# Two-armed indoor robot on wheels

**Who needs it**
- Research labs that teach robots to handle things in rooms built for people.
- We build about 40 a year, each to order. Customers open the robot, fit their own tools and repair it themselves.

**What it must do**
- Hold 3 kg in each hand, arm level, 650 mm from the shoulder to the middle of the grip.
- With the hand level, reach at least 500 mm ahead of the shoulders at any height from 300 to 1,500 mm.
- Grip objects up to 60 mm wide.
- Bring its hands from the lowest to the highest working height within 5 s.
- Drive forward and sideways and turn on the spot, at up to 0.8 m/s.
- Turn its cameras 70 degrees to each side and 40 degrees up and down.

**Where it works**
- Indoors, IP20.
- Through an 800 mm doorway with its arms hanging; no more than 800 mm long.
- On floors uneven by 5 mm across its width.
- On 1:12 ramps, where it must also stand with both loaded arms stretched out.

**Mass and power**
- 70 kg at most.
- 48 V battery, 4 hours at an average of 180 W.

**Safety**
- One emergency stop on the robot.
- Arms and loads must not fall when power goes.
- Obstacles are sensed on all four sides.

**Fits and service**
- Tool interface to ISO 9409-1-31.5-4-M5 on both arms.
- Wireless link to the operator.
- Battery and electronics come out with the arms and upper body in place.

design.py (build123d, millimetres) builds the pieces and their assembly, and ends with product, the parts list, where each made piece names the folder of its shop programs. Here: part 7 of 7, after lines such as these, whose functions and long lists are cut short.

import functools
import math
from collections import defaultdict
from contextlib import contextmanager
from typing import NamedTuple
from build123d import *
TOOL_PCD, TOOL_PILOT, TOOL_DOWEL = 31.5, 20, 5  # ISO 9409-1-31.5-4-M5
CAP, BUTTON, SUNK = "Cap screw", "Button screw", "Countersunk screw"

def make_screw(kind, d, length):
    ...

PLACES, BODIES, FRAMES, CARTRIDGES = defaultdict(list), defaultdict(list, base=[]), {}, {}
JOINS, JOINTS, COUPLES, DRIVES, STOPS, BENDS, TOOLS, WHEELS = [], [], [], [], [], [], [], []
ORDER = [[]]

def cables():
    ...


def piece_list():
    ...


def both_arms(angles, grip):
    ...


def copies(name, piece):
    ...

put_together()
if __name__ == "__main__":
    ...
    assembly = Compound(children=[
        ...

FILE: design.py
        *copies("Countersunk screw M5x16", make_screw(SUNK, 5, 16)),  # Countersunk screw M5x16
        *copies("Countersunk screw M6x12", make_screw(SUNK, 6, 12)),  # Countersunk screw M6x12
        *copies("Countersunk screw M8x30", make_screw(SUNK, 8, 30)),  # Countersunk screw M8x30
    ])

    product = {
        "name": "ATLAS R1 dual-arm mobile manipulator",
        "yearly": 40,
        "pieces": piece_list(),
        "bodies": BODIES,
        "joins": JOINS, "joints": JOINTS, "couples": COUPLES, "stops": STOPS, "bends": BENDS, "drives": DRIVES, "tools": TOOLS,
        "rolls": {"along": [0, -1, 0], "wheels": WHEELS},
        # Supply: the battery's 48 V passes the 40 A fuse on the dock plate and the main switch, and through two contactors in series becomes the drive rail. The converter gives the logic rail, 24 V 8 A.
        # Every lead between the drawer and the rest runs through the docking connector, which mates as the drawer goes home.
        # The first contactor closes onto the precharge unit's 22 ohm, the second once the rail has risen. A welded one shows on its mirror contact and bars the reset.
        # Fuse block, behind the left side panel: converter 7.5 A and charge socket 7.5 A ahead of the contactors; after them each wheel drive 20 A, lift with chopper 15 A, each trunk cable 15 A; the head's 24 V, 1 A.
        # Stop: the button's two contacts and both bumpers reach the safety relay. Its instant contacts drop two 24 V RUN lines, wired to the quick-stop inputs of the wheel and lift drives,
        # to inputs of computer and base controller, and through the signal trunk and both arm cables to every driver board and actuator. There they shut the bridge down and drop the brake
        # without software: an arm at full speed runs on about 15 degrees. Until that is measured, the drivers hold the joints from shoulder to elbow to 70 degrees a second. 1 s later the delayed contacts open both contactors, the torque-off inputs of the wheel and lift drives, and the 24 V of their five brakes.
        # Only the reset button closes the contactors again. The head has no brakes: it sinks to its stop. While the release button is held, the lift's brake opens and the torso sinks against its shorted windings.
        # Wheels: two dual drives, 10 A a motor; one hybrid cable to each gear motor carries its phases, encoder and brake. The drives are set to 1 m/s2. The brakes hold 263 N, 186 N along a diagonal, against 147 N on 10 degrees;
        # alone they give 3.3 m/s2, and with the arms in it tips at 4.0. Sensors look to all four sides. With an arm out, or anything in their field, the base is held to 0.1 m/s,
        # from which it stops in 8 mm, within the bumpers' 14.5; toward a side, which has no bumper, it stops short.
        # Lift: the drive in the left foot box, 20 A peak, has CAN from the base controller and both lift switches on its limit inputs; brake and encoder lie in the servo's cable; the chopper in the right box takes what the axes give back.
        # Trunk: two cables of 20 A side by side bring the drive rail to the distribution board, which fuses each arm (15 A) and the head (4 A) and makes the fan's 24 V. Their plugs are alike and may be swapped.
        # The third, on a plug of 12 contacts, has the head's 24 V, the RUN lines and a CAN line each for the arms and the head; the fourth, on an X-coded plug, Ethernet. These pass straight to the junction block.
        # Arms: one hybrid cable, 2 x 1.5 mm2, CAN and the RUN lines, is chained through the three driver boards (each with its motor, brake output and two encoders) and the five actuators; the last ends the CAN line.
        # The second cable down each arm brings 48 V to the wrist, where it goes from actuator to actuator, and through the clock spring to the gripper's plug. Plugs and boards bear 15 A, and the controller holds each arm's draw to 12 A.
        # Head: 48 V and CAN to pan and tilt; 24 V to the light and to the camera supply, which gives the camera 5 V; Ethernet to the camera. Base controller: range and obstacle sensors, base light.
        # Link to the operator: the antenna's coaxial lead runs down the rear cover, through the docking connector and the computer's loom to its Wi-Fi card.
        "cables": cables(),
        "order": ORDER[0],
        "show": [{"move": {"roll": 250, "head pan": 30, "head tilt": 10}, "seconds": 1.2},
                 {"move": {"lift": -300, "head pan": 6, "head tilt": 35, **both_arms((-45, -15, 0, -45, 0, -15, 0), 30)}, "seconds": 1.6},
                 {"move": both_arms((-45, -15, 0, -45, 0, -15, 0), -150), "seconds": 0.6},
                 {"move": {"lift": 0, "head tilt": 5, **both_arms((-30, -35, -25, -95, 70, 25, -60), -150)}, "seconds": 1.6},
                 {"move": {"roll": 0, "head pan": 0, "head tilt": 0, **both_arms(None, 0)}, "seconds": 1.5}],
        "spec": {"grams": 70000, "volts": 48, "watts": 180, "run_hours": 4, "ip": 20,
                 "mates": [[f"Tool flange-{k}", f"PCD {TOOL_PCD}"] for k in (1, 2)]},
    }
